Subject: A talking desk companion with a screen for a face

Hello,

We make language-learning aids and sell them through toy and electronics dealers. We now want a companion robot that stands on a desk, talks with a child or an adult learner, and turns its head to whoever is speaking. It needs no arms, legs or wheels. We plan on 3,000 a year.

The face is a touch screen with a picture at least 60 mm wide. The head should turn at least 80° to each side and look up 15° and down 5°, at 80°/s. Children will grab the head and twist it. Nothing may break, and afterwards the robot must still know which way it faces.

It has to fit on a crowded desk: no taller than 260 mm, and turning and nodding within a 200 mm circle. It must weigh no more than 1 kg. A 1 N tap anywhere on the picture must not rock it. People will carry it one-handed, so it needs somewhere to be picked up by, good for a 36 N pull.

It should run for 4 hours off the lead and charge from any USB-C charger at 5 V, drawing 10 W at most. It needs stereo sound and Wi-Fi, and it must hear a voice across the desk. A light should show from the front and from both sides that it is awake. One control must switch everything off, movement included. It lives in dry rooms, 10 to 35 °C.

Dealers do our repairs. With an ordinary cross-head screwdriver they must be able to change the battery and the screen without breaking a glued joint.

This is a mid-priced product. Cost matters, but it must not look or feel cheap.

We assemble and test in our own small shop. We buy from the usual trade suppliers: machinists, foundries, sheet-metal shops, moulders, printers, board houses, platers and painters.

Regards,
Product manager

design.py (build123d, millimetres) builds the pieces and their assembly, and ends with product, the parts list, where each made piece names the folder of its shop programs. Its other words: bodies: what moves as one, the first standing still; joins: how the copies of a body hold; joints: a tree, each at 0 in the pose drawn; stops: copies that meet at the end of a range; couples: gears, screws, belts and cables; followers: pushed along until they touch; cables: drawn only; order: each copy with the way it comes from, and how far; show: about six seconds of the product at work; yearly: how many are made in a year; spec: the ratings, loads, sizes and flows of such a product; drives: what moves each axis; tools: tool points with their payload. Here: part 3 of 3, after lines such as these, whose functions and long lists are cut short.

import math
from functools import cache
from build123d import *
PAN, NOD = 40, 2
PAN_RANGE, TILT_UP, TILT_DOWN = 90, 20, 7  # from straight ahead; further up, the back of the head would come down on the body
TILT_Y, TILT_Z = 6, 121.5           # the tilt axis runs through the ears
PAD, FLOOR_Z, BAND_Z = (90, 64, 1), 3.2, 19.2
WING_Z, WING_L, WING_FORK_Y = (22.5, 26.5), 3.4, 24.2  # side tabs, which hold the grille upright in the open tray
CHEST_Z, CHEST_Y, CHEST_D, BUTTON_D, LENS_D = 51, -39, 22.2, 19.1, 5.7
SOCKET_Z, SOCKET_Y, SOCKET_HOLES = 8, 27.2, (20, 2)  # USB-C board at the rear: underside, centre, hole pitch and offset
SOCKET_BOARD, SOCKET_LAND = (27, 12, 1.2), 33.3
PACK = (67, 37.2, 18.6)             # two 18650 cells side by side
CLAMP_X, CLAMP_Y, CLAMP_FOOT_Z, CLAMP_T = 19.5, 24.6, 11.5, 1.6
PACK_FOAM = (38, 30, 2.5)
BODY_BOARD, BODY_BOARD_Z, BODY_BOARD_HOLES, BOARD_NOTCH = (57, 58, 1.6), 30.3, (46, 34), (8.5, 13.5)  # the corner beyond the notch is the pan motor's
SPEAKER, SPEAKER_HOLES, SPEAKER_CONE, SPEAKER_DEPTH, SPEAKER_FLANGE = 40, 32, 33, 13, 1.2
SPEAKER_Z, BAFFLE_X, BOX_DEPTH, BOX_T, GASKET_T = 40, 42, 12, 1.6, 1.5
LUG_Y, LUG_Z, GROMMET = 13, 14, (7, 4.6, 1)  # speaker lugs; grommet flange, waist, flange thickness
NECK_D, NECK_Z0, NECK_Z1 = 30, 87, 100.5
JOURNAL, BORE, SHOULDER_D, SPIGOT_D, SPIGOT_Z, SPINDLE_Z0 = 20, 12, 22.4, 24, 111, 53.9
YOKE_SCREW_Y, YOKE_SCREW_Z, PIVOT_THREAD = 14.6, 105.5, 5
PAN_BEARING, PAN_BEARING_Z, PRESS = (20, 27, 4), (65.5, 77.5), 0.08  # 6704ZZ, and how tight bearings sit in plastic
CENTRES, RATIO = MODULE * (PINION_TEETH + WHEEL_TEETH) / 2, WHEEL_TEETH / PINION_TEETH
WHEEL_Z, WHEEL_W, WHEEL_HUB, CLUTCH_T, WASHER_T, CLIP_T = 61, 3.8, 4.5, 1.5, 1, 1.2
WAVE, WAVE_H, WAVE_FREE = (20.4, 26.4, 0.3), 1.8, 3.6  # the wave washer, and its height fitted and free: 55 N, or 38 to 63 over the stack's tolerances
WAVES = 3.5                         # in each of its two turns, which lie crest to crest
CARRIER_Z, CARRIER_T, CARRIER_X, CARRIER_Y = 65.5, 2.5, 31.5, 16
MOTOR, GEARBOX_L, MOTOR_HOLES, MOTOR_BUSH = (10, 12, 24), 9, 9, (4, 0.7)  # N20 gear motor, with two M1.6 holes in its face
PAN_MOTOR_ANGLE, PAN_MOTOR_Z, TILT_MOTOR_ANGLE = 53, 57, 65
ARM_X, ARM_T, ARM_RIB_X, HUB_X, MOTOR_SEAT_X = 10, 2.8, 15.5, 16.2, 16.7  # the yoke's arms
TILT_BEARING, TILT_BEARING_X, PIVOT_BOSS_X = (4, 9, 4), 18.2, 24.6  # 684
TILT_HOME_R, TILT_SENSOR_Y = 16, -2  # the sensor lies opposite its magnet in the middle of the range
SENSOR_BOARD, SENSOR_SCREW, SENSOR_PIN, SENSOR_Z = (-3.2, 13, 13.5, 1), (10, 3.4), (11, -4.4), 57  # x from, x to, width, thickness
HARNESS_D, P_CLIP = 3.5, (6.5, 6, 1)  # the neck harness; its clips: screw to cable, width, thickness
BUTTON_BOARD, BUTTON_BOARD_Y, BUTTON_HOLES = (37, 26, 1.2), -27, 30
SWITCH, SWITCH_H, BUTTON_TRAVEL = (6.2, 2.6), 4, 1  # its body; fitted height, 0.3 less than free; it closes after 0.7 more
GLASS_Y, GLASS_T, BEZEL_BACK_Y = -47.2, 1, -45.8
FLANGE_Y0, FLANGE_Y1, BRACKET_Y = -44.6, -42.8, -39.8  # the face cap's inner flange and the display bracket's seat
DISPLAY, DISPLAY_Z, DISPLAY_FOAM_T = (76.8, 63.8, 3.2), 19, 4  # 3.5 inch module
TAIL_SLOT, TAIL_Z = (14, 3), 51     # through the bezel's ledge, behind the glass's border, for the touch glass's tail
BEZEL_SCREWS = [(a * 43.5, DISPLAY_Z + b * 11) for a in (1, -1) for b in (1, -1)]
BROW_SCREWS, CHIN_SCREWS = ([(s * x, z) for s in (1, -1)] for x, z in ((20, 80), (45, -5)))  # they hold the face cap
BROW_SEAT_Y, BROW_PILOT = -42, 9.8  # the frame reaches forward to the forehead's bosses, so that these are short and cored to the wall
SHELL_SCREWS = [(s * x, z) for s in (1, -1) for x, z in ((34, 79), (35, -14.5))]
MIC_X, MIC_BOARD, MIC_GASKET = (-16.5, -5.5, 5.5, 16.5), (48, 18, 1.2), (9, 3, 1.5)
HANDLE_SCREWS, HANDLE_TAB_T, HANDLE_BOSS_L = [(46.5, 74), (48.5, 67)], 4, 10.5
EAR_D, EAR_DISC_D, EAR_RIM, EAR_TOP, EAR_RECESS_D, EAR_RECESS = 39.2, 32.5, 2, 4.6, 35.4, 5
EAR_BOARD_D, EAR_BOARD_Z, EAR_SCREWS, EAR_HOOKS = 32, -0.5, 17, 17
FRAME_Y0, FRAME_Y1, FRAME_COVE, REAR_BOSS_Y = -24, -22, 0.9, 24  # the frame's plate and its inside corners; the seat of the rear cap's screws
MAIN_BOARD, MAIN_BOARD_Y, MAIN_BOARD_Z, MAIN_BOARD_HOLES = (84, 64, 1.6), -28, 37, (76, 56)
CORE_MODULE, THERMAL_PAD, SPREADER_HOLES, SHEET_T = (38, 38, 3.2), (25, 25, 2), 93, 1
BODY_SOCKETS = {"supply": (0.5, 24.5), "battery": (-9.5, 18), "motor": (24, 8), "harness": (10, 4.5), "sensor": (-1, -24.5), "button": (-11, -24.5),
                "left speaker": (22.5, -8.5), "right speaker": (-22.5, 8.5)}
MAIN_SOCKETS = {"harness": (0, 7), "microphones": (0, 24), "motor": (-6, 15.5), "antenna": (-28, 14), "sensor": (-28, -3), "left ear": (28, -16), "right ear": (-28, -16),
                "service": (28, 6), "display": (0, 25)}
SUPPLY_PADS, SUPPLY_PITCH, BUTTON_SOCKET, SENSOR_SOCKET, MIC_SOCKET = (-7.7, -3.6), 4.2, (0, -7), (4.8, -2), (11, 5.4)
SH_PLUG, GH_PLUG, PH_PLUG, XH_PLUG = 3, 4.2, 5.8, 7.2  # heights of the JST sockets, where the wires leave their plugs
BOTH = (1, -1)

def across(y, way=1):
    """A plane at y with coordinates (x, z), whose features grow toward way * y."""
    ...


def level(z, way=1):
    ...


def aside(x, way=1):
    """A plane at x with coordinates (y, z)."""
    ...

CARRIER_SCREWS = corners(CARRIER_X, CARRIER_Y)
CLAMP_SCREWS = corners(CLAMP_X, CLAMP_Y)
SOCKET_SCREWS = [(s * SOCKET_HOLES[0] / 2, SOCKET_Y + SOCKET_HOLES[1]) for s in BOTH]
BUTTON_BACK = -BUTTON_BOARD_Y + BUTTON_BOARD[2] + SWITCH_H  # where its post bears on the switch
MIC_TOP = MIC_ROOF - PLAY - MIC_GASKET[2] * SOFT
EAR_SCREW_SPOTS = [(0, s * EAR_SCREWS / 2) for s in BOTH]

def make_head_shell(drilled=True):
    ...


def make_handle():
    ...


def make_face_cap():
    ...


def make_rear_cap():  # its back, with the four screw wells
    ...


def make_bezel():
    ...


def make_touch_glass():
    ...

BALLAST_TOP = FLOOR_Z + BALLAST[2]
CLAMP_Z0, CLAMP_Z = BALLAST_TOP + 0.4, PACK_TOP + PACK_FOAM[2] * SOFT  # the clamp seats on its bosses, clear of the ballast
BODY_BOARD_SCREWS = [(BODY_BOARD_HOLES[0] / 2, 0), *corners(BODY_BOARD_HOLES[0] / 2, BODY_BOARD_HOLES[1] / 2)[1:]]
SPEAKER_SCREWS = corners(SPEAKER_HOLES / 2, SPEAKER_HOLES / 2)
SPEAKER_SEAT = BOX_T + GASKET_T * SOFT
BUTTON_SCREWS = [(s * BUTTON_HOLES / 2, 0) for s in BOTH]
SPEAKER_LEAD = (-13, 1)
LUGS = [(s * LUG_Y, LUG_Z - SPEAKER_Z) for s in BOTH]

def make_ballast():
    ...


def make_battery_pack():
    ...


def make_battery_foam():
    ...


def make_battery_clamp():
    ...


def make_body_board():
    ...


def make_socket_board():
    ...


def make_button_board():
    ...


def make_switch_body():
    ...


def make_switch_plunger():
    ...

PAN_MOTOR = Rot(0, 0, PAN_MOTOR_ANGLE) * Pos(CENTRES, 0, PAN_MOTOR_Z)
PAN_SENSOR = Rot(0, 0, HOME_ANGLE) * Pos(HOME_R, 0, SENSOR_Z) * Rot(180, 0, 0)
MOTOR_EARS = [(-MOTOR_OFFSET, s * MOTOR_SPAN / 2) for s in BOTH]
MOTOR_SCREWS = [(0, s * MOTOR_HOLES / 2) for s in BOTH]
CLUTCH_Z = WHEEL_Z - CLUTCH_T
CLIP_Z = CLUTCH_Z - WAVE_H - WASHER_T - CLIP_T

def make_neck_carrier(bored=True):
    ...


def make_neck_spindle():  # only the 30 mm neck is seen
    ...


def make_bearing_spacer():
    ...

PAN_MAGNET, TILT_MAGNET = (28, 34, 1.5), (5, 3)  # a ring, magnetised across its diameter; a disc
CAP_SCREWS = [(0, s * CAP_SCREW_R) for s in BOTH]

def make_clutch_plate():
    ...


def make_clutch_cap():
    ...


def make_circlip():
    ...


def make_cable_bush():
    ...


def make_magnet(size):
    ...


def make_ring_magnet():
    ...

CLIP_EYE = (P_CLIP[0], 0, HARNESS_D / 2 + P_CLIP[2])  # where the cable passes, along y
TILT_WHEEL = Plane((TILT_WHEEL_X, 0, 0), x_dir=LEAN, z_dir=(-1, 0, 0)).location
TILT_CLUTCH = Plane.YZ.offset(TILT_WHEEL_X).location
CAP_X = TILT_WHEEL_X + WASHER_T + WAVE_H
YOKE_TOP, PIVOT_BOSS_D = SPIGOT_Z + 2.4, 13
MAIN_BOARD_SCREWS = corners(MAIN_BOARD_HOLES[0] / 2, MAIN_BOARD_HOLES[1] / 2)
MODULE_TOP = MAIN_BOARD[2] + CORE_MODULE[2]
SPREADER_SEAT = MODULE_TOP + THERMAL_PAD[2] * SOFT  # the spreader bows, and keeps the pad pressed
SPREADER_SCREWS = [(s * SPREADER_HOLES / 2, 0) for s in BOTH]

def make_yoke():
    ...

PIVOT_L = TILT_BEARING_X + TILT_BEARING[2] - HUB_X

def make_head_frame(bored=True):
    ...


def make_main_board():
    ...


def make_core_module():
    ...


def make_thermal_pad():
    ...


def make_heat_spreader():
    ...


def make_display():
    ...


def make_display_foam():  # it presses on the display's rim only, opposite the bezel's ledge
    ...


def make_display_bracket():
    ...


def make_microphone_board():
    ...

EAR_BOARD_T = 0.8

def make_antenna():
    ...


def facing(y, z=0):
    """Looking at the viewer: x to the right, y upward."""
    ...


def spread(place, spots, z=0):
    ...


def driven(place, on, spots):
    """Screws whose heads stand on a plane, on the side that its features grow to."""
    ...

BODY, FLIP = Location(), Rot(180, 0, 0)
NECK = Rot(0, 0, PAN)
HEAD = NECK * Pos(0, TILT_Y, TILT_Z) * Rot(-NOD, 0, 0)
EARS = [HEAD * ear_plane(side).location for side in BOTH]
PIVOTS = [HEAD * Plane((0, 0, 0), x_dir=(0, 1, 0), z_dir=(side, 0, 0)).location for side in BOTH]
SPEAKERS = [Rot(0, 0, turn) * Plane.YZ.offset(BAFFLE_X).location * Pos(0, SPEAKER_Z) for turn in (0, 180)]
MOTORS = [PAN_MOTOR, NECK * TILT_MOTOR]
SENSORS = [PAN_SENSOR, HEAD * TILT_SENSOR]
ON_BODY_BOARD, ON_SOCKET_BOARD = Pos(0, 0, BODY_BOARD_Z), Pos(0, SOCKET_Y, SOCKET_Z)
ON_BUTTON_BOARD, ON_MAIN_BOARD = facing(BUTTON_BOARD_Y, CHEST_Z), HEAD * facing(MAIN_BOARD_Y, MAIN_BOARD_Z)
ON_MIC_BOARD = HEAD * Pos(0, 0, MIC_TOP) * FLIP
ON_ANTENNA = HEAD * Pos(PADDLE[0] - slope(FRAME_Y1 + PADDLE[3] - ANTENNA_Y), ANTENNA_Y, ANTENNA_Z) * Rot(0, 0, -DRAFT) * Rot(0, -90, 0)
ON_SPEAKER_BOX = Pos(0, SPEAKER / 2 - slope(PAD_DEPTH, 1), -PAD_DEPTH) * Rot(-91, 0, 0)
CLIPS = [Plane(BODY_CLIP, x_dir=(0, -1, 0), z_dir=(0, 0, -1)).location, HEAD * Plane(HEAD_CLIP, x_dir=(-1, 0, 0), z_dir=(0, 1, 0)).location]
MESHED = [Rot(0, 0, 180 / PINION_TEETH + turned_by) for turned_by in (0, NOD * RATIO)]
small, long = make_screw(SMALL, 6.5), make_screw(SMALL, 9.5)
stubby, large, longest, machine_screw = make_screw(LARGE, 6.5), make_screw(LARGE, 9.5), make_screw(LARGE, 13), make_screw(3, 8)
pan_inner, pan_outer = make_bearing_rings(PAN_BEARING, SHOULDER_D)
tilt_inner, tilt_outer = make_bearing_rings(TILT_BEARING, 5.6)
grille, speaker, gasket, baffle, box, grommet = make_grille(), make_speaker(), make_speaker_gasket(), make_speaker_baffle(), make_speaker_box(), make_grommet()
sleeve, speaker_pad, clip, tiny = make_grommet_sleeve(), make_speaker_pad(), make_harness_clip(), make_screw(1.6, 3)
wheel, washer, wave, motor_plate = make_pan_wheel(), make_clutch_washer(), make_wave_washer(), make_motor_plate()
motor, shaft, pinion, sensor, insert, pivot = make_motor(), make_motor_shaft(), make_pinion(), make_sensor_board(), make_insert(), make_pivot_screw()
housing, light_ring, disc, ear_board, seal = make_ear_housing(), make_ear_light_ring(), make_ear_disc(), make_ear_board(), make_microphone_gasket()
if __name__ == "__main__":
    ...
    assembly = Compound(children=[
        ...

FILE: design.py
        ON_BUTTON_BOARD * make_button_board(),  # Button board-1
        ON_BUTTON_BOARD * Pos(0, 0, BUTTON_BOARD[2]) * make_switch_body(),  # Switch body-1
        ON_BUTTON_BOARD * Pos(0, 0, BUTTON_BOARD[2]) * make_switch_plunger(),  # Switch plunger-1
        *[place * small for place in spread(ON_BUTTON_BOARD, BUTTON_SCREWS, BUTTON_BOARD[2])],  # Button board screw
        Pos(0, 0, FLOOR_Z) * make_ballast(),  # Ballast-1
        Pos(0, 0, BALLAST_TOP) * make_battery_pack(),  # Battery pack-1
        Pos(0, 0, CLAMP_Z - PACK_FOAM[2]) * make_battery_foam(),  # Battery foam-1
        make_battery_clamp(),  # Battery clamp-1
        *[place * large for place in spread(BODY, CLAMP_SCREWS, CLAMP_FOOT_Z + CLAMP_T)],  # Clamp screw
        ON_BODY_BOARD * make_body_board(),  # Body board-1
        *[place * small for place in spread(ON_BODY_BOARD, BODY_BOARD_SCREWS, BODY_BOARD[2])],  # Body board screw
        ON_SOCKET_BOARD * make_socket_board(),  # Socket board-1
        *[place * small for place in spread(BODY, SOCKET_SCREWS, SOCKET_Z + SOCKET_BOARD[2])],  # Socket board screw
        *[place * baffle for place in SPEAKERS],  # Speaker baffle
        *[place * box for place in SPEAKERS],  # Speaker box
        *[place * Pos(0, 0, BOX_T) * gasket for place in SPEAKERS],  # Speaker gasket
        *[place * ON_SPEAKER_BOX * speaker_pad for place in SPEAKERS],  # Speaker pad
        *[place * Pos(0, 0, SPEAKER_SEAT) * speaker for place in SPEAKERS],  # Speaker
        *[spot * small for place in SPEAKERS for spot in spread(place, SPEAKER_SCREWS, SPEAKER_SEAT + SPEAKER_FLANGE)],  # Speaker screw
        *[spot * grommet for place in SPEAKERS for spot in spread(place, LUGS)],  # Grommet
        *[spot * sleeve for place in SPEAKERS for spot in spread(place, LUGS)],  # Grommet sleeve
        *[spot * long for place in SPEAKERS for spot in spread(place, LUGS, BOX_T + GROMMET[2])],  # Grommet screw
        make_neck_carrier(),  # Neck carrier-1
        *[place * large for place in driven(BODY, level(CARRIER_Z, -1), CARRIER_SCREWS)],  # Carrier screw
        *[Pos(0, 0, z) * pan_outer for z in PAN_BEARING_Z],  # Pan bearing outer ring
        *[Pos(0, 0, z) * pan_inner for z in PAN_BEARING_Z],  # Pan bearing inner ring
        Pos(0, 0, PAN_BEARING_Z[0] + PAN_BEARING[2]) * make_bearing_spacer(),  # Bearing spacer-1
        NECK * make_neck_spindle(),  # Neck spindle-1
        Pos(0, 0, WHEEL_Z) * Rot(0, 0, PAN_MOTOR_ANGLE) * wheel,  # Pan wheel-1
        NECK * Pos(0, 0, CLUTCH_Z) * make_clutch_plate(),  # Clutch plate-1
        NECK * Pos(0, 0, CLUTCH_Z - PAN_MAGNET[2]) * make_ring_magnet(),  # Pan magnet-1
        NECK * Pos(0, 0, CLUTCH_Z - WAVE_H / 2) * wave,  # Wave washer-1
        NECK * Pos(0, 0, CLIP_Z + CLIP_T) * washer,  # Clutch washer-1
        NECK * Pos(0, 0, CLIP_Z) * make_circlip(),  # Circlip-1
        Pos(0, 0, SPINDLE_Z0) * make_cable_bush(),  # Cable bush-1
        *[place * motor for place in MOTORS],  # Motor
        *[place * turn * shaft for place, turn in zip(MOTORS, MESHED)],  # Motor shaft
        *[place * turn * pinion for place, turn in zip(MOTORS, MESHED)],  # Pinion
        *[place * motor_plate for place in MOTORS],  # Motor plate
        *[spot * tiny for place in MOTORS for spot in spread(place, MOTOR_SCREWS, SHEET_T)],  # Gearbox screw
        *[place * stubby for place in driven(PAN_MOTOR, level(0, -1), MOTOR_EARS)],  # Pan motor screw
        *[place * stubby for place in spread(MOTORS[1], MOTOR_EARS, SHEET_T)],  # Tilt motor screw
        *[place * clip for place in CLIPS],  # Harness clip
        *[place * Pos(0, 0, 2 * P_CLIP[2]) * small for place in CLIPS],  # Clip screw
        *[place * sensor for place in SENSORS],  # Sensor board
        *[place * Pos(*SENSOR_SCREW, SENSOR_BOARD[3]) * small for place in SENSORS],  # Sensor screw
        NECK * make_yoke(),  # Yoke-1
        *[NECK * Rot(0, 0, turn) * facing(-YOKE_SCREW_Y, YOKE_SCREW_Z) * machine_screw for turn in (0, 180)],  # Yoke screw
        NECK * Pos(-HUB_X, TILT_Y, TILT_Z + TILT_HOME_R) * Rot(0, 90, 0) * make_magnet(TILT_MAGNET),  # Tilt magnet-1
        *[place * Pos(0, 0, HUB_X) * insert for place in PIVOTS],  # Pivot insert
        *[place * Pos(0, 0, HUB_X + PIVOT_L) * pivot for place in PIVOTS],  # Pivot screw
        *[place * Pos(0, 0, TILT_BEARING_X) * tilt_inner for place in PIVOTS],  # Tilt bearing inner ring
        *[place * Pos(0, 0, TILT_BEARING_X) * tilt_outer for place in PIVOTS],  # Tilt bearing outer ring
        HEAD * make_head_frame(),  # Head frame-1
        *[place * large for place in driven(HEAD, across(FRAME_Y0, -1), SHELL_SCREWS)],  # Frame screw
        HEAD * TILT_WHEEL * wheel,  # Tilt wheel-1
        HEAD * TILT_CLUTCH * washer,  # Clutch washer-2
        HEAD * TILT_CLUTCH * Pos(0, 0, WASHER_T + WAVE_H / 2) * wave,  # Wave washer-2
        HEAD * TILT_CLUTCH * Pos(0, 0, WASHER_T + WAVE_H) * make_clutch_cap(),  # Clutch cap-1
        *[place * small for place in driven(HEAD, aside(CAP_X + CLUTCH_T), CAP_SCREWS)],  # Cap screw
        ON_MAIN_BOARD * make_main_board(),  # Main board-1
        *[place * small for place in spread(ON_MAIN_BOARD, MAIN_BOARD_SCREWS, MAIN_BOARD[2])],  # Main board screw
        ON_MAIN_BOARD * Pos(0, 0, MAIN_BOARD[2]) * make_core_module(),  # Core module-1
        ON_MAIN_BOARD * Pos(0, 0, MODULE_TOP) * make_thermal_pad(),  # Thermal pad-1
        ON_MAIN_BOARD * Pos(0, 0, SPREADER_SEAT) * make_heat_spreader(),  # Heat spreader-1
        *[place * small for place in spread(ON_MAIN_BOARD, SPREADER_SCREWS, SPREADER_SEAT + SHEET_T)],  # Spreader screw
        HEAD * make_head_shell(),  # Head shell-1
        HEAD * make_handle(),  # Handle-1
        *[place * longest for place in driven(HEAD, across(-HANDLE_TAB_T / 2, -1), [(s * x, z) for s in BOTH for x, z in HANDLE_SCREWS])],  # Handle screw
        *[place * housing for place in EARS],  # Ear housing
        *[place * Pos(0, 0, EAR_BOARD_Z) * ear_board for place in EARS],  # Ear board
        *[spot * small for place in EARS for spot in spread(place, EAR_SCREW_SPOTS, EAR_BOARD_Z + EAR_BOARD_T)],  # Ear screw
        *[place * light_ring for place in EARS],  # Ear light ring
        *[place * disc for place in EARS],  # Ear disc
        ON_MIC_BOARD * make_microphone_board(),  # Microphone board-1
        *[HEAD * Pos(x, 0, MIC_TOP) * seal for x in MIC_X],  # Microphone gasket
        HEAD * make_face_cap(),  # Face cap-1
        *[place * large for y, spots in ((BROW_SEAT_Y + 2, BROW_SCREWS), (FRAME_Y1, CHIN_SCREWS)) for place in driven(HEAD, across(y), spots)],  # Face screw
        HEAD * make_bezel(),  # Bezel-1
        HEAD * make_touch_glass(),  # Touch glass-1
        HEAD * facing(BEZEL_BACK_Y + DISPLAY[2], DISPLAY_Z) * make_display(),  # Display-1
        HEAD * facing(BRACKET_Y, DISPLAY_Z) * make_display_foam(),  # Display foam-1
        HEAD * facing(BRACKET_Y + SHEET_T, DISPLAY_Z) * make_display_bracket(),  # Display bracket-1
        *[place * small for place in driven(HEAD, across(BRACKET_Y + SHEET_T), BEZEL_SCREWS)],  # Bezel screw
        HEAD * make_rear_cap(),  # Rear cap-1
        *[place * large for place in driven(HEAD, across(REAR_BOSS_Y + 2), SHELL_SCREWS)],  # Rear screw
        ON_ANTENNA * make_antenna(),  # Antenna-1
    ])


# ================================================================ the product
UP, DOWN, AHEAD, BACK, RIGHT = (0, 0, 1), (0, 0, -1), (0, -1, 0), (0, 1, 0), (1, 0, 0)


def spot(place, x=0, y=0, z=0):
    return list((place * Pos(x, y, z)).position)


def toward(place, x=0, y=0, z=0):
    return list(((place * Pos(x, y, z)).position - place.position).normalized())


def copies(name, count, first=1):
    return [f"{name}-{k}" for k in range(first, first + count)]


def made(material, finish, *names):
    return {name: {"folder": name.lower().replace(" ", "_"), "material": material, "finish": finish} for name in names}


def bought(label, *names, **more):
    return {name: {"bought": label, **more} for name in names}


def put(what, place=None, x=0, y=0, z=0, travel=30):
    """A step of the assembly; what is put comes from (x, y, z) of the place."""
    step = {"put": [what] if isinstance(what, str) else what}
    return {**step, "from": toward(place, x, y, z), "travel": travel} if place else step


def group(name, *steps):
    return {"group": name, "steps": list(steps)}


def wires(d, colours, *points):
    """Wires side by side, through (body, place, point, direction, step from one wire to the next)."""
    middle = (len(colours) - 1) / 2
    return [{"d": d, "finish": f"{colour} rubber",
             "through": [[body, spot(place, *(Vector(at) + Vector(*step) * (k - middle))), toward(place, *way)] for body, place, at, way, step in points]}
            for k, colour in enumerate(colours)]


def cable(d, colour, *points):
    return wires(d, [colour], *((*point[:4], (0, 0)) for point in points))


def loop(step, *points):
    """A lead's way round the body, through (x, y, z) with its level heading (dx, dy); its wires lie one above the other."""
    return [("body", BODY, (x, y, z), (dx, dy, 0), (0, 0, step)) for x, y, z, dx, dy in points]


def through_clip(body, place, way):
    return [(body, place, Vector(CLIP_EYE) + Vector(0, end * way * P_CLIP[1] / 2), (0, way, 0)) for end in (-1, 1)]


def on_body_board(socket, height, step=None, way=DOWN):
    return "body", ON_BODY_BOARD, (*BODY_SOCKETS[socket], BODY_BOARD[2] + height), way, step


def behind_main_board(socket, height, step=None):
    return "head", ON_MAIN_BOARD, (*MAIN_SOCKETS[socket], -height), UP, step


def motor_group(k):
    on = MOTORS[k - 1]
    return group(f"motor {k}", put([f"Motor-{k}", f"Motor shaft-{k}"]), *(put(what, on, z=1, travel=15) for what in (f"Motor plate-{k}", copies("Gearbox screw", 2, 2 * k - 1), f"Pinion-{k}")))


def speaker_steps(k):
    on = SPEAKERS[k - 1]
    return [group(f"speaker {k}", put(f"Speaker baffle-{k}"), put(f"Speaker box-{k}", on, z=-1), put(f"Speaker gasket-{k}", on, z=1), put(f"Speaker-{k}", on, z=1),
                  put(copies("Speaker screw", 4, 4 * k - 3), on, z=1), put(copies("Grommet", 2, 2 * k - 1), on, y=-1, travel=10),
                  put(copies("Grommet sleeve", 2, 2 * k - 1), on, z=1), put(f"Speaker pad-{k}", on, y=1)),
            put(f"@speaker {k}", BODY, z=1, travel=50), put(copies("Grommet screw", 2, 2 * k - 1), on, z=1),
            {"put": [f"Grille-{k}"], "path": [[0, 0, WING_Z[1] - WING_Z[0] + 0.3], [20 * v for v in toward(on, z=1)]]}]


def ear_steps(k):
    return [put(what, EARS[k - 1], z=1) for what in (f"Ear housing-{k}", f"Ear board-{k}", copies("Ear screw", 2, 2 * k - 1), f"Ear light ring-{k}", f"Ear disc-{k}")]


def bearing(axis, k):
    return [f"{axis} bearing outer ring-{k}", f"{axis} bearing inner ring-{k}"]


GREEN, WHITE, LIT, BLACK, GREY = "#8fa8a0 paint", "white plastic", "#9ff4ff plastic", "black plastic", "#596163 paint"
PAIR, SENSOR_WIRES = ("red", "black"), ("red", "yellow", "white", "black")
GEAR_MOTOR = "N20 DC gear motor 6 V, 380:1 steel gears, 57 rpm, stall 350 mN m at 0.67 A"
FROM_INSIDE = [[0, 12, 0], [0, 0, -50]]

product = {
    "name": "Desk companion robot",
    "yearly": 3000,
    "pieces": {
        **made("ABS", GREEN, "Body shell", "Head shell", "Ear housing", "Ear disc"),
        **made("PC-ABS", GREEN, "Handle"),
        **made("PC", GREEN, "Chest button"),
        **made("ABS", WHITE, "Base tray", "Face cap", "Rear cap"),
        **made("PC-ABS", WHITE, "Grille"),
        **made("ABS", GREY, "Neck collar"),
        **made("PC", LIT, "Chest light guide", "Button lens", "Ear light ring"),
        **made("PC", BLACK, "Bezel"),
        **made("ABS", BLACK, "Battery clamp", "Speaker baffle", "Speaker box"),
        **made("PC-ABS", "dark grey plastic", "Head frame"),
        **made("PA6-GF30", BLACK, "Neck carrier", "Yoke"),
        **made("acetal (POM)", WHITE, "Pinion", "Pan wheel"),
        "Tilt wheel": {"folder": "pan_wheel", "material": "acetal (POM)", "finish": WHITE},
        **made("aluminium 6061-T6", "#596163 anodised aluminium", "Neck spindle"),
        **made("aluminium 6061-T6", "aluminium", "Bearing spacer"),
        **made("aluminium 5052-H32", "aluminium", "Heat spreader", "Display bracket"),
        **made("stainless steel 304", "stainless steel", "Clutch plate", "Clutch washer", "Clutch cap", "Motor plate"),
        **made("mild steel S235", "zinc steel", "Ballast"),
        **made("rubber EPDM", "black rubber", "Foot pad"),
        **made("foam", "black foam", "Battery foam", "Speaker gasket", "Speaker pad", "Display foam", "Microphone gasket"),
        **made("FR4", "green plastic", "Main board", "Body board", "Socket board", "Button board", "Sensor board", "Microphone board", "Ear board"),
        **bought(GEAR_MOTOR, "Motor", material="steel", finish="zinc steel", grams=9,
                 threads=[{"male": False, "d": 1.6, "pitch": 0.35, "from": [x, y, 0], "to": [x, y, -3]} for x, y in MOTOR_SCREWS]),
        **bought(GEAR_MOTOR, "Motor shaft", material="steel", finish="steel", grams=0.7),
        **bought("ball bearing 6704ZZ 20 x 27 x 4", "Pan bearing inner ring", "Pan bearing outer ring", material="steel", finish="steel", grams=2.9),
        **bought("BEARING 684", "Tilt bearing inner ring", "Tilt bearing outer ring"),
        **bought("long-travel tactile switch 6.2 x 6.2 x 4.3, 1 mm travel, 32 V 50 mA, 2 N", "Switch body", "Switch plunger", material="PA6", finish=BLACK, grams=0.1),
        **bought("lithium-ion battery pack 1S2P 18650, 3.7 V 5000 mAh, with protection and thermistor", "Battery pack", finish="blue plastic", grams=95),
        **bought("loudspeaker 40 mm, 4 ohm 3 W", "Speaker", material="steel", finish=BLACK, grams=24),
        **bought("rubber grommet 7 x 4.6 x 3", "Grommet", material="rubber", finish="black rubber", grams=0.1),
        **bought("flanged eyelet 3 x 3.3", "Grommet sleeve", material="brass", finish="brass", grams=0.1),
        **bought("3.5 inch IPS display module 640 x 480, 3.3 V, backlight 100 mA, 0.5 W", "Display", material="glass", finish=BLACK, grams=28),
        **bought("capacitive touch glass 1 mm, with an I2C controller on its tail", "Touch glass", material="glass", finish="#444444 plastic", grams=14),
        **bought("quad-core Linux module with Wi-Fi, 5 V 2 W", "Core module", finish="tin", grams=9),
        **bought("self-adhesive thermal pad 25 x 25 x 2, 3 W/mK", "Thermal pad", material="rubber", finish="light blue rubber", grams=2),
        **bought("adhesive Wi-Fi antenna 2.4 GHz with U.FL lead", "Antenna", finish=BLACK, grams=0.5),
        **bought(f"crest-to-crest wave washer {WAVE[0]} x {WAVE[1]} x {WAVE[2]}, two turns of {WAVES} waves, {WAVE_FREE} high when free, 55 N at {WAVE_H}", "Wave washer",
                 material="spring steel", finish="blackened steel", flexible=True),
        **bought("circlip DIN 471 20 x 1.2", "Circlip", material="spring steel", finish="blackened steel", flexible=True),
        **bought("shoulder screw 4 x 6, M3 x 5, with a locking patch", "Pivot screw", material="steel", finish="blackened steel",
                 threads=[{"male": True, "d": 3, "pitch": 0.5, "from": [0, 0, -PIVOT_L], "to": [0, 0, -PIVOT_L - PIVOT_THREAD]}]),
        **bought("nylon cable bush for a 12 mm hole", "Cable bush", material="PA6", finish=BLACK, grams=0.3),
        **bought("INSERT M3x4", "Pivot insert"),
        **bought("nylon P-clip for 3.5 mm cable", "Harness clip", material="PA6", finish=BLACK, grams=0.2),
        **bought("bonded ring magnet 28 x 34 x 1.5, magnetised across its diameter", "Pan magnet", finish="blackened steel", grams=2.6),
        **bought("MAGNET 5x3", "Tilt magnet"),
        **bought("ISO7045 M3x8", "Yoke screw"),  # set with thread locker
        **bought("ISO7045 M1.6x3", "Gearbox screw"),  # likewise
        **bought("TAPPING 2.2x6.5", "Button board screw", "Socket board screw", "Speaker screw", "Sensor screw", "Cap screw", "Main board screw", "Spreader screw", "Ear screw",
                 "Body board screw", "Bezel screw", "Clip screw"),
        **bought("TAPPING 2.2x9.5", "Grommet screw"),
        **bought("TAPPING 2.9x6.5", "Pan motor screw", "Tilt motor screw"),
        **bought("TAPPING 2.9x9.5", "Body screw", "Clamp screw", "Carrier screw", "Frame screw", "Face screw", "Rear screw"),
        **bought("TAPPING 2.9x13", "Handle screw"),
    },
    "bodies": {
        "body": ["Body shell-1"],
        "neck": ["Neck spindle-1", "Bearing spacer-1", "Pan wheel-1", "Clutch plate-1", "Pan magnet-1", "Wave washer-1", "Circlip-1", "Cable bush-1", "Yoke-1", "Tilt magnet-1", "Motor-2",
                 "Clutch washer-1", "Motor plate-2", *copies("Gearbox screw", 2, 3),
                 *(c for name in ("Pan bearing inner ring", "Tilt bearing inner ring", "Yoke screw", "Pivot insert", "Pivot screw", "Tilt motor screw") for c in copies(name, 2))],
        "head": [*(f"{name}-1" for name in ("Head frame", "Tilt wheel", "Clutch cap", "Main board", "Core module", "Thermal pad", "Heat spreader", "Head shell", "Handle", "Microphone board", "Face cap",
                                            "Bezel", "Touch glass", "Display", "Display foam", "Display bracket", "Rear cap", "Antenna")),
                 *(f"{name}-2" for name in ("Sensor board", "Sensor screw", "Clutch washer", "Wave washer", "Harness clip", "Clip screw")),
                 *(c for name in ("Tilt bearing outer ring", "Cap screw", "Spreader screw", "Ear housing", "Ear board", "Ear light ring", "Ear disc") for c in copies(name, 2)),
                 *(c for name in ("Frame screw", "Main board screw", "Handle screw", "Ear screw", "Microphone gasket", "Face screw", "Bezel screw", "Rear screw") for c in copies(name, 4))],
        "pan pinion": ["Motor shaft-1", "Pinion-1"],
        "tilt pinion": ["Motor shaft-2", "Pinion-2"],
        "button": ["Chest button-1", "Button lens-1"],
        "plunger": ["Switch plunger-1"],
    },
    "joins": [
        *([f"{a}-1", f"{b}-1", "glue"] for a, b in (
            ("Foot pad", "Base tray"), ("Neck collar", "Body shell"), ("Chest light guide", "Body shell"), ("Button lens", "Chest button"), ("Battery foam", "Battery clamp"),
            ("Pan magnet", "Clutch plate"), ("Tilt magnet", "Yoke"), ("Touch glass", "Bezel"), ("Display foam", "Display bracket"), ("Antenna", "Head frame"),
            ("Thermal pad", "Core module"), ("Cable bush", "Neck spindle"))),
        *([c, "Microphone board-1", "glue"] for c in copies("Microphone gasket", 4)),
        ["Switch body-1", "Button board-1", "solder"], ["Core module-1", "Main board-1", "solder"],
        # the boxes are solvent-cemented on rim and lip; the knurled inserts are sunk in hot, not pressed cold
        *(join for k in (1, 2) for join in (
            [f"Speaker box-{k}", f"Speaker baffle-{k}", "glue"], [f"Speaker pad-{k}", f"Speaker box-{k}", "glue"], [f"Pinion-{k}", f"Motor shaft-{k}", "press"], [f"Pivot insert-{k}", "Yoke-1", "press"],
            [f"Pan bearing outer ring-{k}", "Neck carrier-1", "press"], [f"Tilt bearing outer ring-{k}", "Head frame-1", "press"], [f"Ear disc-{k}", f"Ear housing-{k}", "snap"])),
    ],
    # The controller keeps both ranges. 5 degrees beyond the pan's, the clutch plate's arm meets the carrier's stops; 1 beyond the tilt's, the yoke's peg meets the frame's fork.
    "joints": [
        {"name": "pan", "type": "hinge", "on": "body", "moves": "neck", "at": [0, 0, NECK_Z0], "axis": UP, "range": [-PAN_RANGE - PAN, PAN_RANGE - PAN]},
        {"name": "tilt", "type": "hinge", "on": "neck", "moves": "head", "at": spot(HEAD), "axis": toward(HEAD, x=1), "range": [NOD - TILT_UP, NOD + TILT_DOWN]},
        {"name": "pan pinion", "type": "hinge", "on": "body", "moves": "pan pinion", "at": spot(MOTORS[0]), "axis": UP},
        {"name": "tilt pinion", "type": "hinge", "on": "neck", "moves": "tilt pinion", "at": spot(MOTORS[1]), "axis": toward(HEAD, x=1)},
        {"name": "button", "type": "slide", "on": "body", "moves": "button", "at": [0, CHEST_Y, CHEST_Z], "axis": BACK, "range": [0, BUTTON_TRAVEL]},
        {"name": "plunger", "type": "slide", "on": "body", "moves": "plunger", "at": [0, -BUTTON_BACK, CHEST_Z], "axis": BACK, "range": [0, BUTTON_TRAVEL]},
    ],
    "stops": [{"joint": "button", "at": 0, "between": ["Chest button-1", "Chest light guide-1"]},
              {"joint": "button", "at": BUTTON_TRAVEL, "between": ["Chest button-1", "Button board-1"]}],
    "followers": [{"joint": "plunger", "between": ["Switch plunger-1", "Chest button-1"], "toward": -1}],
    "couples": [{"follows": "pan pinion", "drive": "pan", "ratio": -RATIO, "between": ["Pinion-1", "Pan wheel-1"]},
                {"follows": "tilt pinion", "drive": "tilt", "ratio": -RATIO, "between": ["Pinion-2", "Tilt wheel-1"]}],
    # On 5 V a motor runs free at 47 rpm and stalls at 290 mN m and 0.56 A. At 67 mN m and 0.17 A it makes 36 rpm, which the open stage (2.5:1, 90%) turns into
    # 0.15 N m at 86 degrees a second; the head's weight asks for 0.07. The peak is the least that a clutch passes; the most, 0.31 N m, is half of what the gearbox bears.
    # Unpowered, the gearbox's friction holds the head with about 0.1 N m.
    "drives": [{"joint": joint, "by": [f"Motor-{k}", f"Motor shaft-{k}"], "rated": 0.15, "peak": 0.19, "speed": 80} for k, joint in ((1, "pan"), (2, "tilt"))],
    "tools": [{"on": "Touch glass-1", "at": spot(HEAD, 0, GLASS_Y - GLASS_T, DISPLAY_Z), "payload_kg": 0}],
    # VBUS    5 V, 2 A at most: USB-C socket, 2.6 A resettable fuse, lead with a 3 A plug to the charger. That starts limited to 0.5 A; the controller reads the port's
    #         CC line and allows 1.5 or 2 A if the port offers it. Charging takes what the robot leaves, and the battery makes up what the port lacks.
    # BAT     3.2 to 4.2 V: two 2 A contacts a pole, 4 A fuse, to the charger's power path
    # SYS     3.2 to 4.2 V, 3.4 A at most (empty battery, full sound): converter 2.2 A, both amplifiers 1.2 A (speaker leads; 1.7 W each), controller
    # +5V     1.2 A from the converter, behind a 1.5 A resettable fuse; a long press on the chest button switches it off, and both motors with it:
    #         body board: H-bridge and lead to the pan motor (0.17 A; 0.3 on a slipping clutch; 1 A plug), chest lamps (0.2 A resettable fuse, button lead)
    #         harness, three 1 A contacts a pole, to the main board: core module (0.4 A), H-bridge and lead to the tilt motor (as the pan's),
    #         ear lamps (0.35 A resettable fuse, ear leads), backlight (ribbon)
    # +3V3    0.3 A from a current-limited regulator on each board: controller and pan sensor; display (ribbon), touch glass (ribbon, then its tail), microphones, tilt sensor
    # The motors have no brakes. A three-axis Hall sensor reads each joint's angle over its whole range, beyond the clutch, and closes the motor's loop.
    # The main board's service socket (USB, console, boot and reset, for flashing the core module) is reached with the rear cap off.
    # The four leads between shell and base lie in loops, which reach with the base 60 mm down; the ribbon's fold reaches with the face 50 mm off.
    "cables": [
        *wires(1.3, ("black", "white", "red"), ("body", ON_SOCKET_BOARD, (*SUPPLY_PADS, SOCKET_BOARD[2]), UP, (SUPPLY_PITCH, 0)), ("body", BODY, (-2.5, 31.6, 28), UP, (1.5, 0)),
               ("body", BODY, (-0.5, 32.3, 39), UP, (2, 0)), ("body", BODY, (0, 28.4, 43), AHEAD, (2.2, 0)), on_body_board("supply", XH_PLUG, (2.5, 0))),
        *wires(1.2, ("black", "black", "yellow", "red", "red"), ("body", BODY, (-29.5, PACK[1] / 2, 16), BACK, (1.25, 0)), ("body", BODY, (-19.5, 31.2, 28), UP, (1.3, 0)),
               ("body", BODY, (-13, 25, 43), (0.4, -1, 0), (1.6, 0)), on_body_board("battery", PH_PLUG, (2, 0))),
        *(w for side, place, way in zip(("left", "right"), SPEAKERS, BOTH) for w in wires(
            0.9, PAIR[::way], ("body", place, (*SPEAKER_LEAD, SPEAKER_SEAT - 3.5), DOWN, (0.95, 0)), ("body", place, (*SPEAKER_LEAD, -BOX_DEPTH), DOWN, (0.95, 0)),
            on_body_board(f"{side} speaker", PH_PLUG, (0, 2 * way)))),
        *wires(0.9, PAIR, ("body", PAN_MOTOR, (0.75, 0, -MOTOR[2] - 1), RIGHT, (0, MOTOR_HOLES)), ("body", PAN_MOTOR, (8, 0, -17), UP, (0, 1)),
               *(("body", BODY, (26, y, z), way, (-1, 0)) for y, z, way in ((20, 51, AHEAD), (0, 51, AHEAD), (-4, 47, DOWN), (0, 43, BACK))), on_body_board("motor", GH_PLUG, (0, 1.25))),
        *wires(0.6, SENSOR_WIRES, ("body", PAN_SENSOR, (*SENSOR_SOCKET, SENSOR_BOARD[3] + SH_PLUG), UP, (0, 1)),
               *loop(0.65, (-8, -12, 50.2, 1, 0), (16, -2, 50.2, 1, 0), (23, -11, 48, 0, -1), (14, -22, 42, -1, 0)), on_body_board("sensor", SH_PLUG, (1, 0))),
        *wires(0.6, ("red", "blue", "white", "black"), ("body", ON_BUTTON_BOARD, (*BUTTON_SOCKET, -SH_PLUG), DOWN, (-1, 0)),
               *loop(0.65, (-2, -14, 40, 0, 1), (-10, 9, 40, -1, 0), (-18, -2, 40, 0, -1)), on_body_board("button", GH_PLUG - 1.5, (1.25, 0))),

        # twelve fine cores in a sleeve: three each for 5 V and its return, four for sound, two for the serial link; its latching plug goes through the spindle end first.
        # Only the 120 mm between its two clips twist and bend, and neither plug feels it.
        *cable(HARNESS_D, "black", on_body_board("harness", GH_PLUG, way=UP),
               *loop(0, (10, -6, 46.6, 0, -1), (-0.5, -16.5, 46, -1, 0), (-15, -16.5, 46, -1, 0), (-25.5, -6, 46, 0, 1), (-25.5, 9.5, 46, 0, 1)), *through_clip("body", CLIPS[0], -1),
               ("body", BODY, (0.6, 9.3, 46.6), (0, -1, 0.25)), ("body", BODY, (0, 0, SPINDLE_Z0 + 3), UP), ("neck", NECK, (0, 0, YOKE_TOP - 3), UP),
               *through_clip("head", CLIPS[1], 1), behind_main_board("harness", GH_PLUG)),
        *wires(0.9, PAIR, ("neck", MOTORS[1], (0.75, 0, -MOTOR[2] - 1), RIGHT, (0, MOTOR_HOLES)), ("neck", MOTORS[1], (8, 8, -MOTOR[2]), BACK, (1, 0)),
               ("head", HEAD, (-6, 6, 56), (0, -1, 0.2), (1.25, 0)), behind_main_board("motor", GH_PLUG, (1.25, 0))),
        *wires(0.6, SENSOR_WIRES, ("head", SENSORS[1], (*SENSOR_SOCKET, SENSOR_BOARD[3] + SH_PLUG), UP, (0, 1)), ("head", HEAD, (-33, -13, 26), (0, -1, 1), (0.7, 0)),
               behind_main_board("sensor", SH_PLUG, (0, -1))),
        *(w for side, place in zip(("left", "right"), EARS) for w in wires(
            0.6, PAIR, ("head", place, (0, 0, EAR_BOARD_Z - SH_PLUG), DOWN, (-1, 0)), ("head", place, (0, 0, -EAR_RECESS - 5), DOWN, (-0.7, 0)),
            behind_main_board(f"{side} ear", SH_PLUG, (0, -1)))),
        *wires(0.6, ("red", "black", "yellow", "white", "blue"), ("head", ON_MIC_BOARD, (MIC_SOCKET[0], MIC_BOARD[1] / 2 - 1, MIC_BOARD[2] + 1.5), BACK, (-1, 0)),
               ("head", HEAD, (6, -16, 72), (-0.4, 0, -1), (-0.7, 0)), behind_main_board("microphones", SH_PLUG, (-1, 0))),
        *cable(0.3, "orange", *(("head", HEAD, (0, y, z), way) for y, z, way in (
            (BEZEL_BACK_Y + DISPLAY[2] - 0.5, DISPLAY_Z + DISPLAY[1] / 2, UP), (-40.7, 53.6, BACK), (-38.2, 51, DOWN), (-38.2, 21, DOWN), (-37.1, 19.9, BACK), (-36, 21, UP), (-36, 68, UP), (-33.3, 71, BACK))),
               ("head", ON_MAIN_BOARD, (MAIN_SOCKETS["display"][0], MAIN_SOCKETS["display"][1] + 4.5, MAIN_BOARD[2] + 1), AHEAD)),
        *cable(0.15, "orange", *(("head", HEAD, (0, y, z), way) for y, z, way in (
            (GLASS_Y + 0.1, TAIL_Z - 1, UP), (BEZEL_BACK_Y, TAIL_Z + 0.7, (0, 1, 0.3)), (-40.7, 54.1, BACK), (-37.7, 51, DOWN), (-37.9, 42, DOWN)))),
        *cable(1.1, "grey", ("head", ON_ANTENNA, (11, 0, 0.9), RIGHT), ("head", HEAD, (-35, -5, 65), (1, -1, 0)), behind_main_board("antenna", 1.3)),
    ],
    "order": [
        put("Body shell-1"), put("Neck collar-1", BODY, z=1), {"put": ["Chest light guide-1"], "path": FROM_INSIDE},
        group("button", put("Chest button-1"), put("Button lens-1", BODY, y=-1)), {"put": ["@button"], "path": FROM_INSIDE},
        group("button board", put("Button board-1"), put(["Switch body-1", "Switch plunger-1"], BODY, y=-1)),
        group("carrier", put("Neck carrier-1"), put(bearing("Pan", 1), BODY, z=-1), put("Bearing spacer-1", BODY, z=1), put(bearing("Pan", 2), BODY, z=1),
              put("@button board", BODY, y=-1), put(copies("Button board screw", 2), BODY, y=-1)),
        put("@carrier", BODY, z=-1, travel=70), put(copies("Carrier screw", 4), BODY, z=-1, travel=65), put("Neck spindle-1", BODY, z=1, travel=40),
        group("clutch", put("Clutch plate-1"), put("Pan magnet-1", BODY, z=-1)), motor_group(1),
        *(put(what, BODY, z=-1, travel=55) for what in ("Pan wheel-1", "@clutch", "Wave washer-1", "Clutch washer-1", "Circlip-1", "Cable bush-1", "Sensor board-1", "Sensor screw-1",
                                                       "@motor 1", copies("Pan motor screw", 2), "Harness clip-1", "Clip screw-1")),
        group("clamp", put("Battery clamp-1"), put("Battery foam-1", BODY, z=-1)),
        group("base", put("Base tray-1"), put("Ballast-1", BODY, z=1, travel=60), {"put": ["Socket board-1"], "path": [[0, -2, 0], [0, 0, 50]]},
              *(put(what, BODY, z=1, travel=60) for what in (copies("Socket board screw", 2), "Battery pack-1", "@clamp", copies("Clamp screw", 4), "Body board-1", copies("Body board screw", 4))),
              *speaker_steps(1), *speaker_steps(2)),
        put("@base", BODY, z=-1, travel=60), put(copies("Body screw", 4), BODY, z=-1, travel=65), put("Foot pad-1", BODY, z=-1),
        motor_group(2),
        group("yoke", put("Yoke-1"), put("Pivot insert-1", HEAD, x=1), put(["Pivot insert-2", "Tilt magnet-1"], HEAD, x=-1), put("@motor 2", HEAD, x=1), put(copies("Tilt motor screw", 2), HEAD, x=1)),
        group("computer", put("Main board-1"), put("Core module-1", HEAD, y=-1), put("Thermal pad-1", HEAD, y=-1)),
        group("frame", put("Head frame-1"), put(bearing("Tilt", 1), HEAD, x=1), put(bearing("Tilt", 2), HEAD, x=-1), put("@yoke", HEAD, y=1, travel=50),
              *(put(what, HEAD, x=1, travel=45) for what in ("Pivot screw-1", "Tilt wheel-1", "Clutch washer-2", "Wave washer-2", "Clutch cap-1", copies("Cap screw", 2))),
              *(put(what, HEAD, x=-1, travel=45) for what in ("Pivot screw-2", "Sensor board-2", "Sensor screw-2", "Antenna-1")),
              *(put(what, HEAD, y=-1) for what in ("@computer", copies("Main board screw", 4), "Heat spreader-1", copies("Spreader screw", 2)))),
        group("microphones", put("Microphone board-1"), put(copies("Microphone gasket", 4), HEAD, z=1)),
        group("head", put("Head shell-1"), put("Handle-1", HEAD, z=1, travel=40), put(copies("Handle screw", 4), HEAD, y=-1, travel=50), *ear_steps(1), *ear_steps(2),
              *(put(what, HEAD, y=-1, travel=80) for what in ("@microphones", "@frame", copies("Frame screw", 4)))),
        put("@head", BODY, z=1), put("Yoke screw-1", NECK, y=-1, travel=40), put("Yoke screw-2", NECK, y=1, travel=40),
        put("Harness clip-2", HEAD, y=1, travel=50), put("Clip screw-2", HEAD, y=1, travel=50),
        group("screen", put("Bezel-1"), put("Touch glass-1", HEAD, y=-1)),
        group("bracket", put("Display bracket-1"), put("Display foam-1", HEAD, y=-1)),
        group("face", put("Face cap-1"), put("@screen", HEAD, y=-1), put("Display-1", HEAD, y=1), put("@bracket", HEAD, y=1), put(copies("Bezel screw", 4), HEAD, y=1)),
        put("@face", HEAD, y=-1), put(copies("Face screw", 4), HEAD, y=1, travel=65),
        put("Rear cap-1", HEAD, y=1), put(copies("Rear screw", 4), HEAD, y=1),
    ],
    "show": [{"move": {"button": BUTTON_TRAVEL}, "seconds": 0.2}, {"move": {"button": 0}, "light": True, "seconds": 0.2},
             {"move": {"pan": -PAN - 20, "tilt": NOD - TILT_UP}, "seconds": 1.3}, {"move": {"tilt": NOD + TILT_DOWN}, "seconds": 0.6}, {"move": {"tilt": NOD - TILT_UP}, "seconds": 0.6},
             {"move": {"pan": -PAN - 70, "tilt": 0}, "seconds": 1.1}, {"move": {"pan": 0}, "seconds": 2.3}],
    "spec": {"grams": 820,
             "size": [None, None, 230], "volts": 5, "watts": 10, "run_hours": 4,
             "loads": [{"on": "Handle-1", "newtons": 36, "way": UP}]},
}
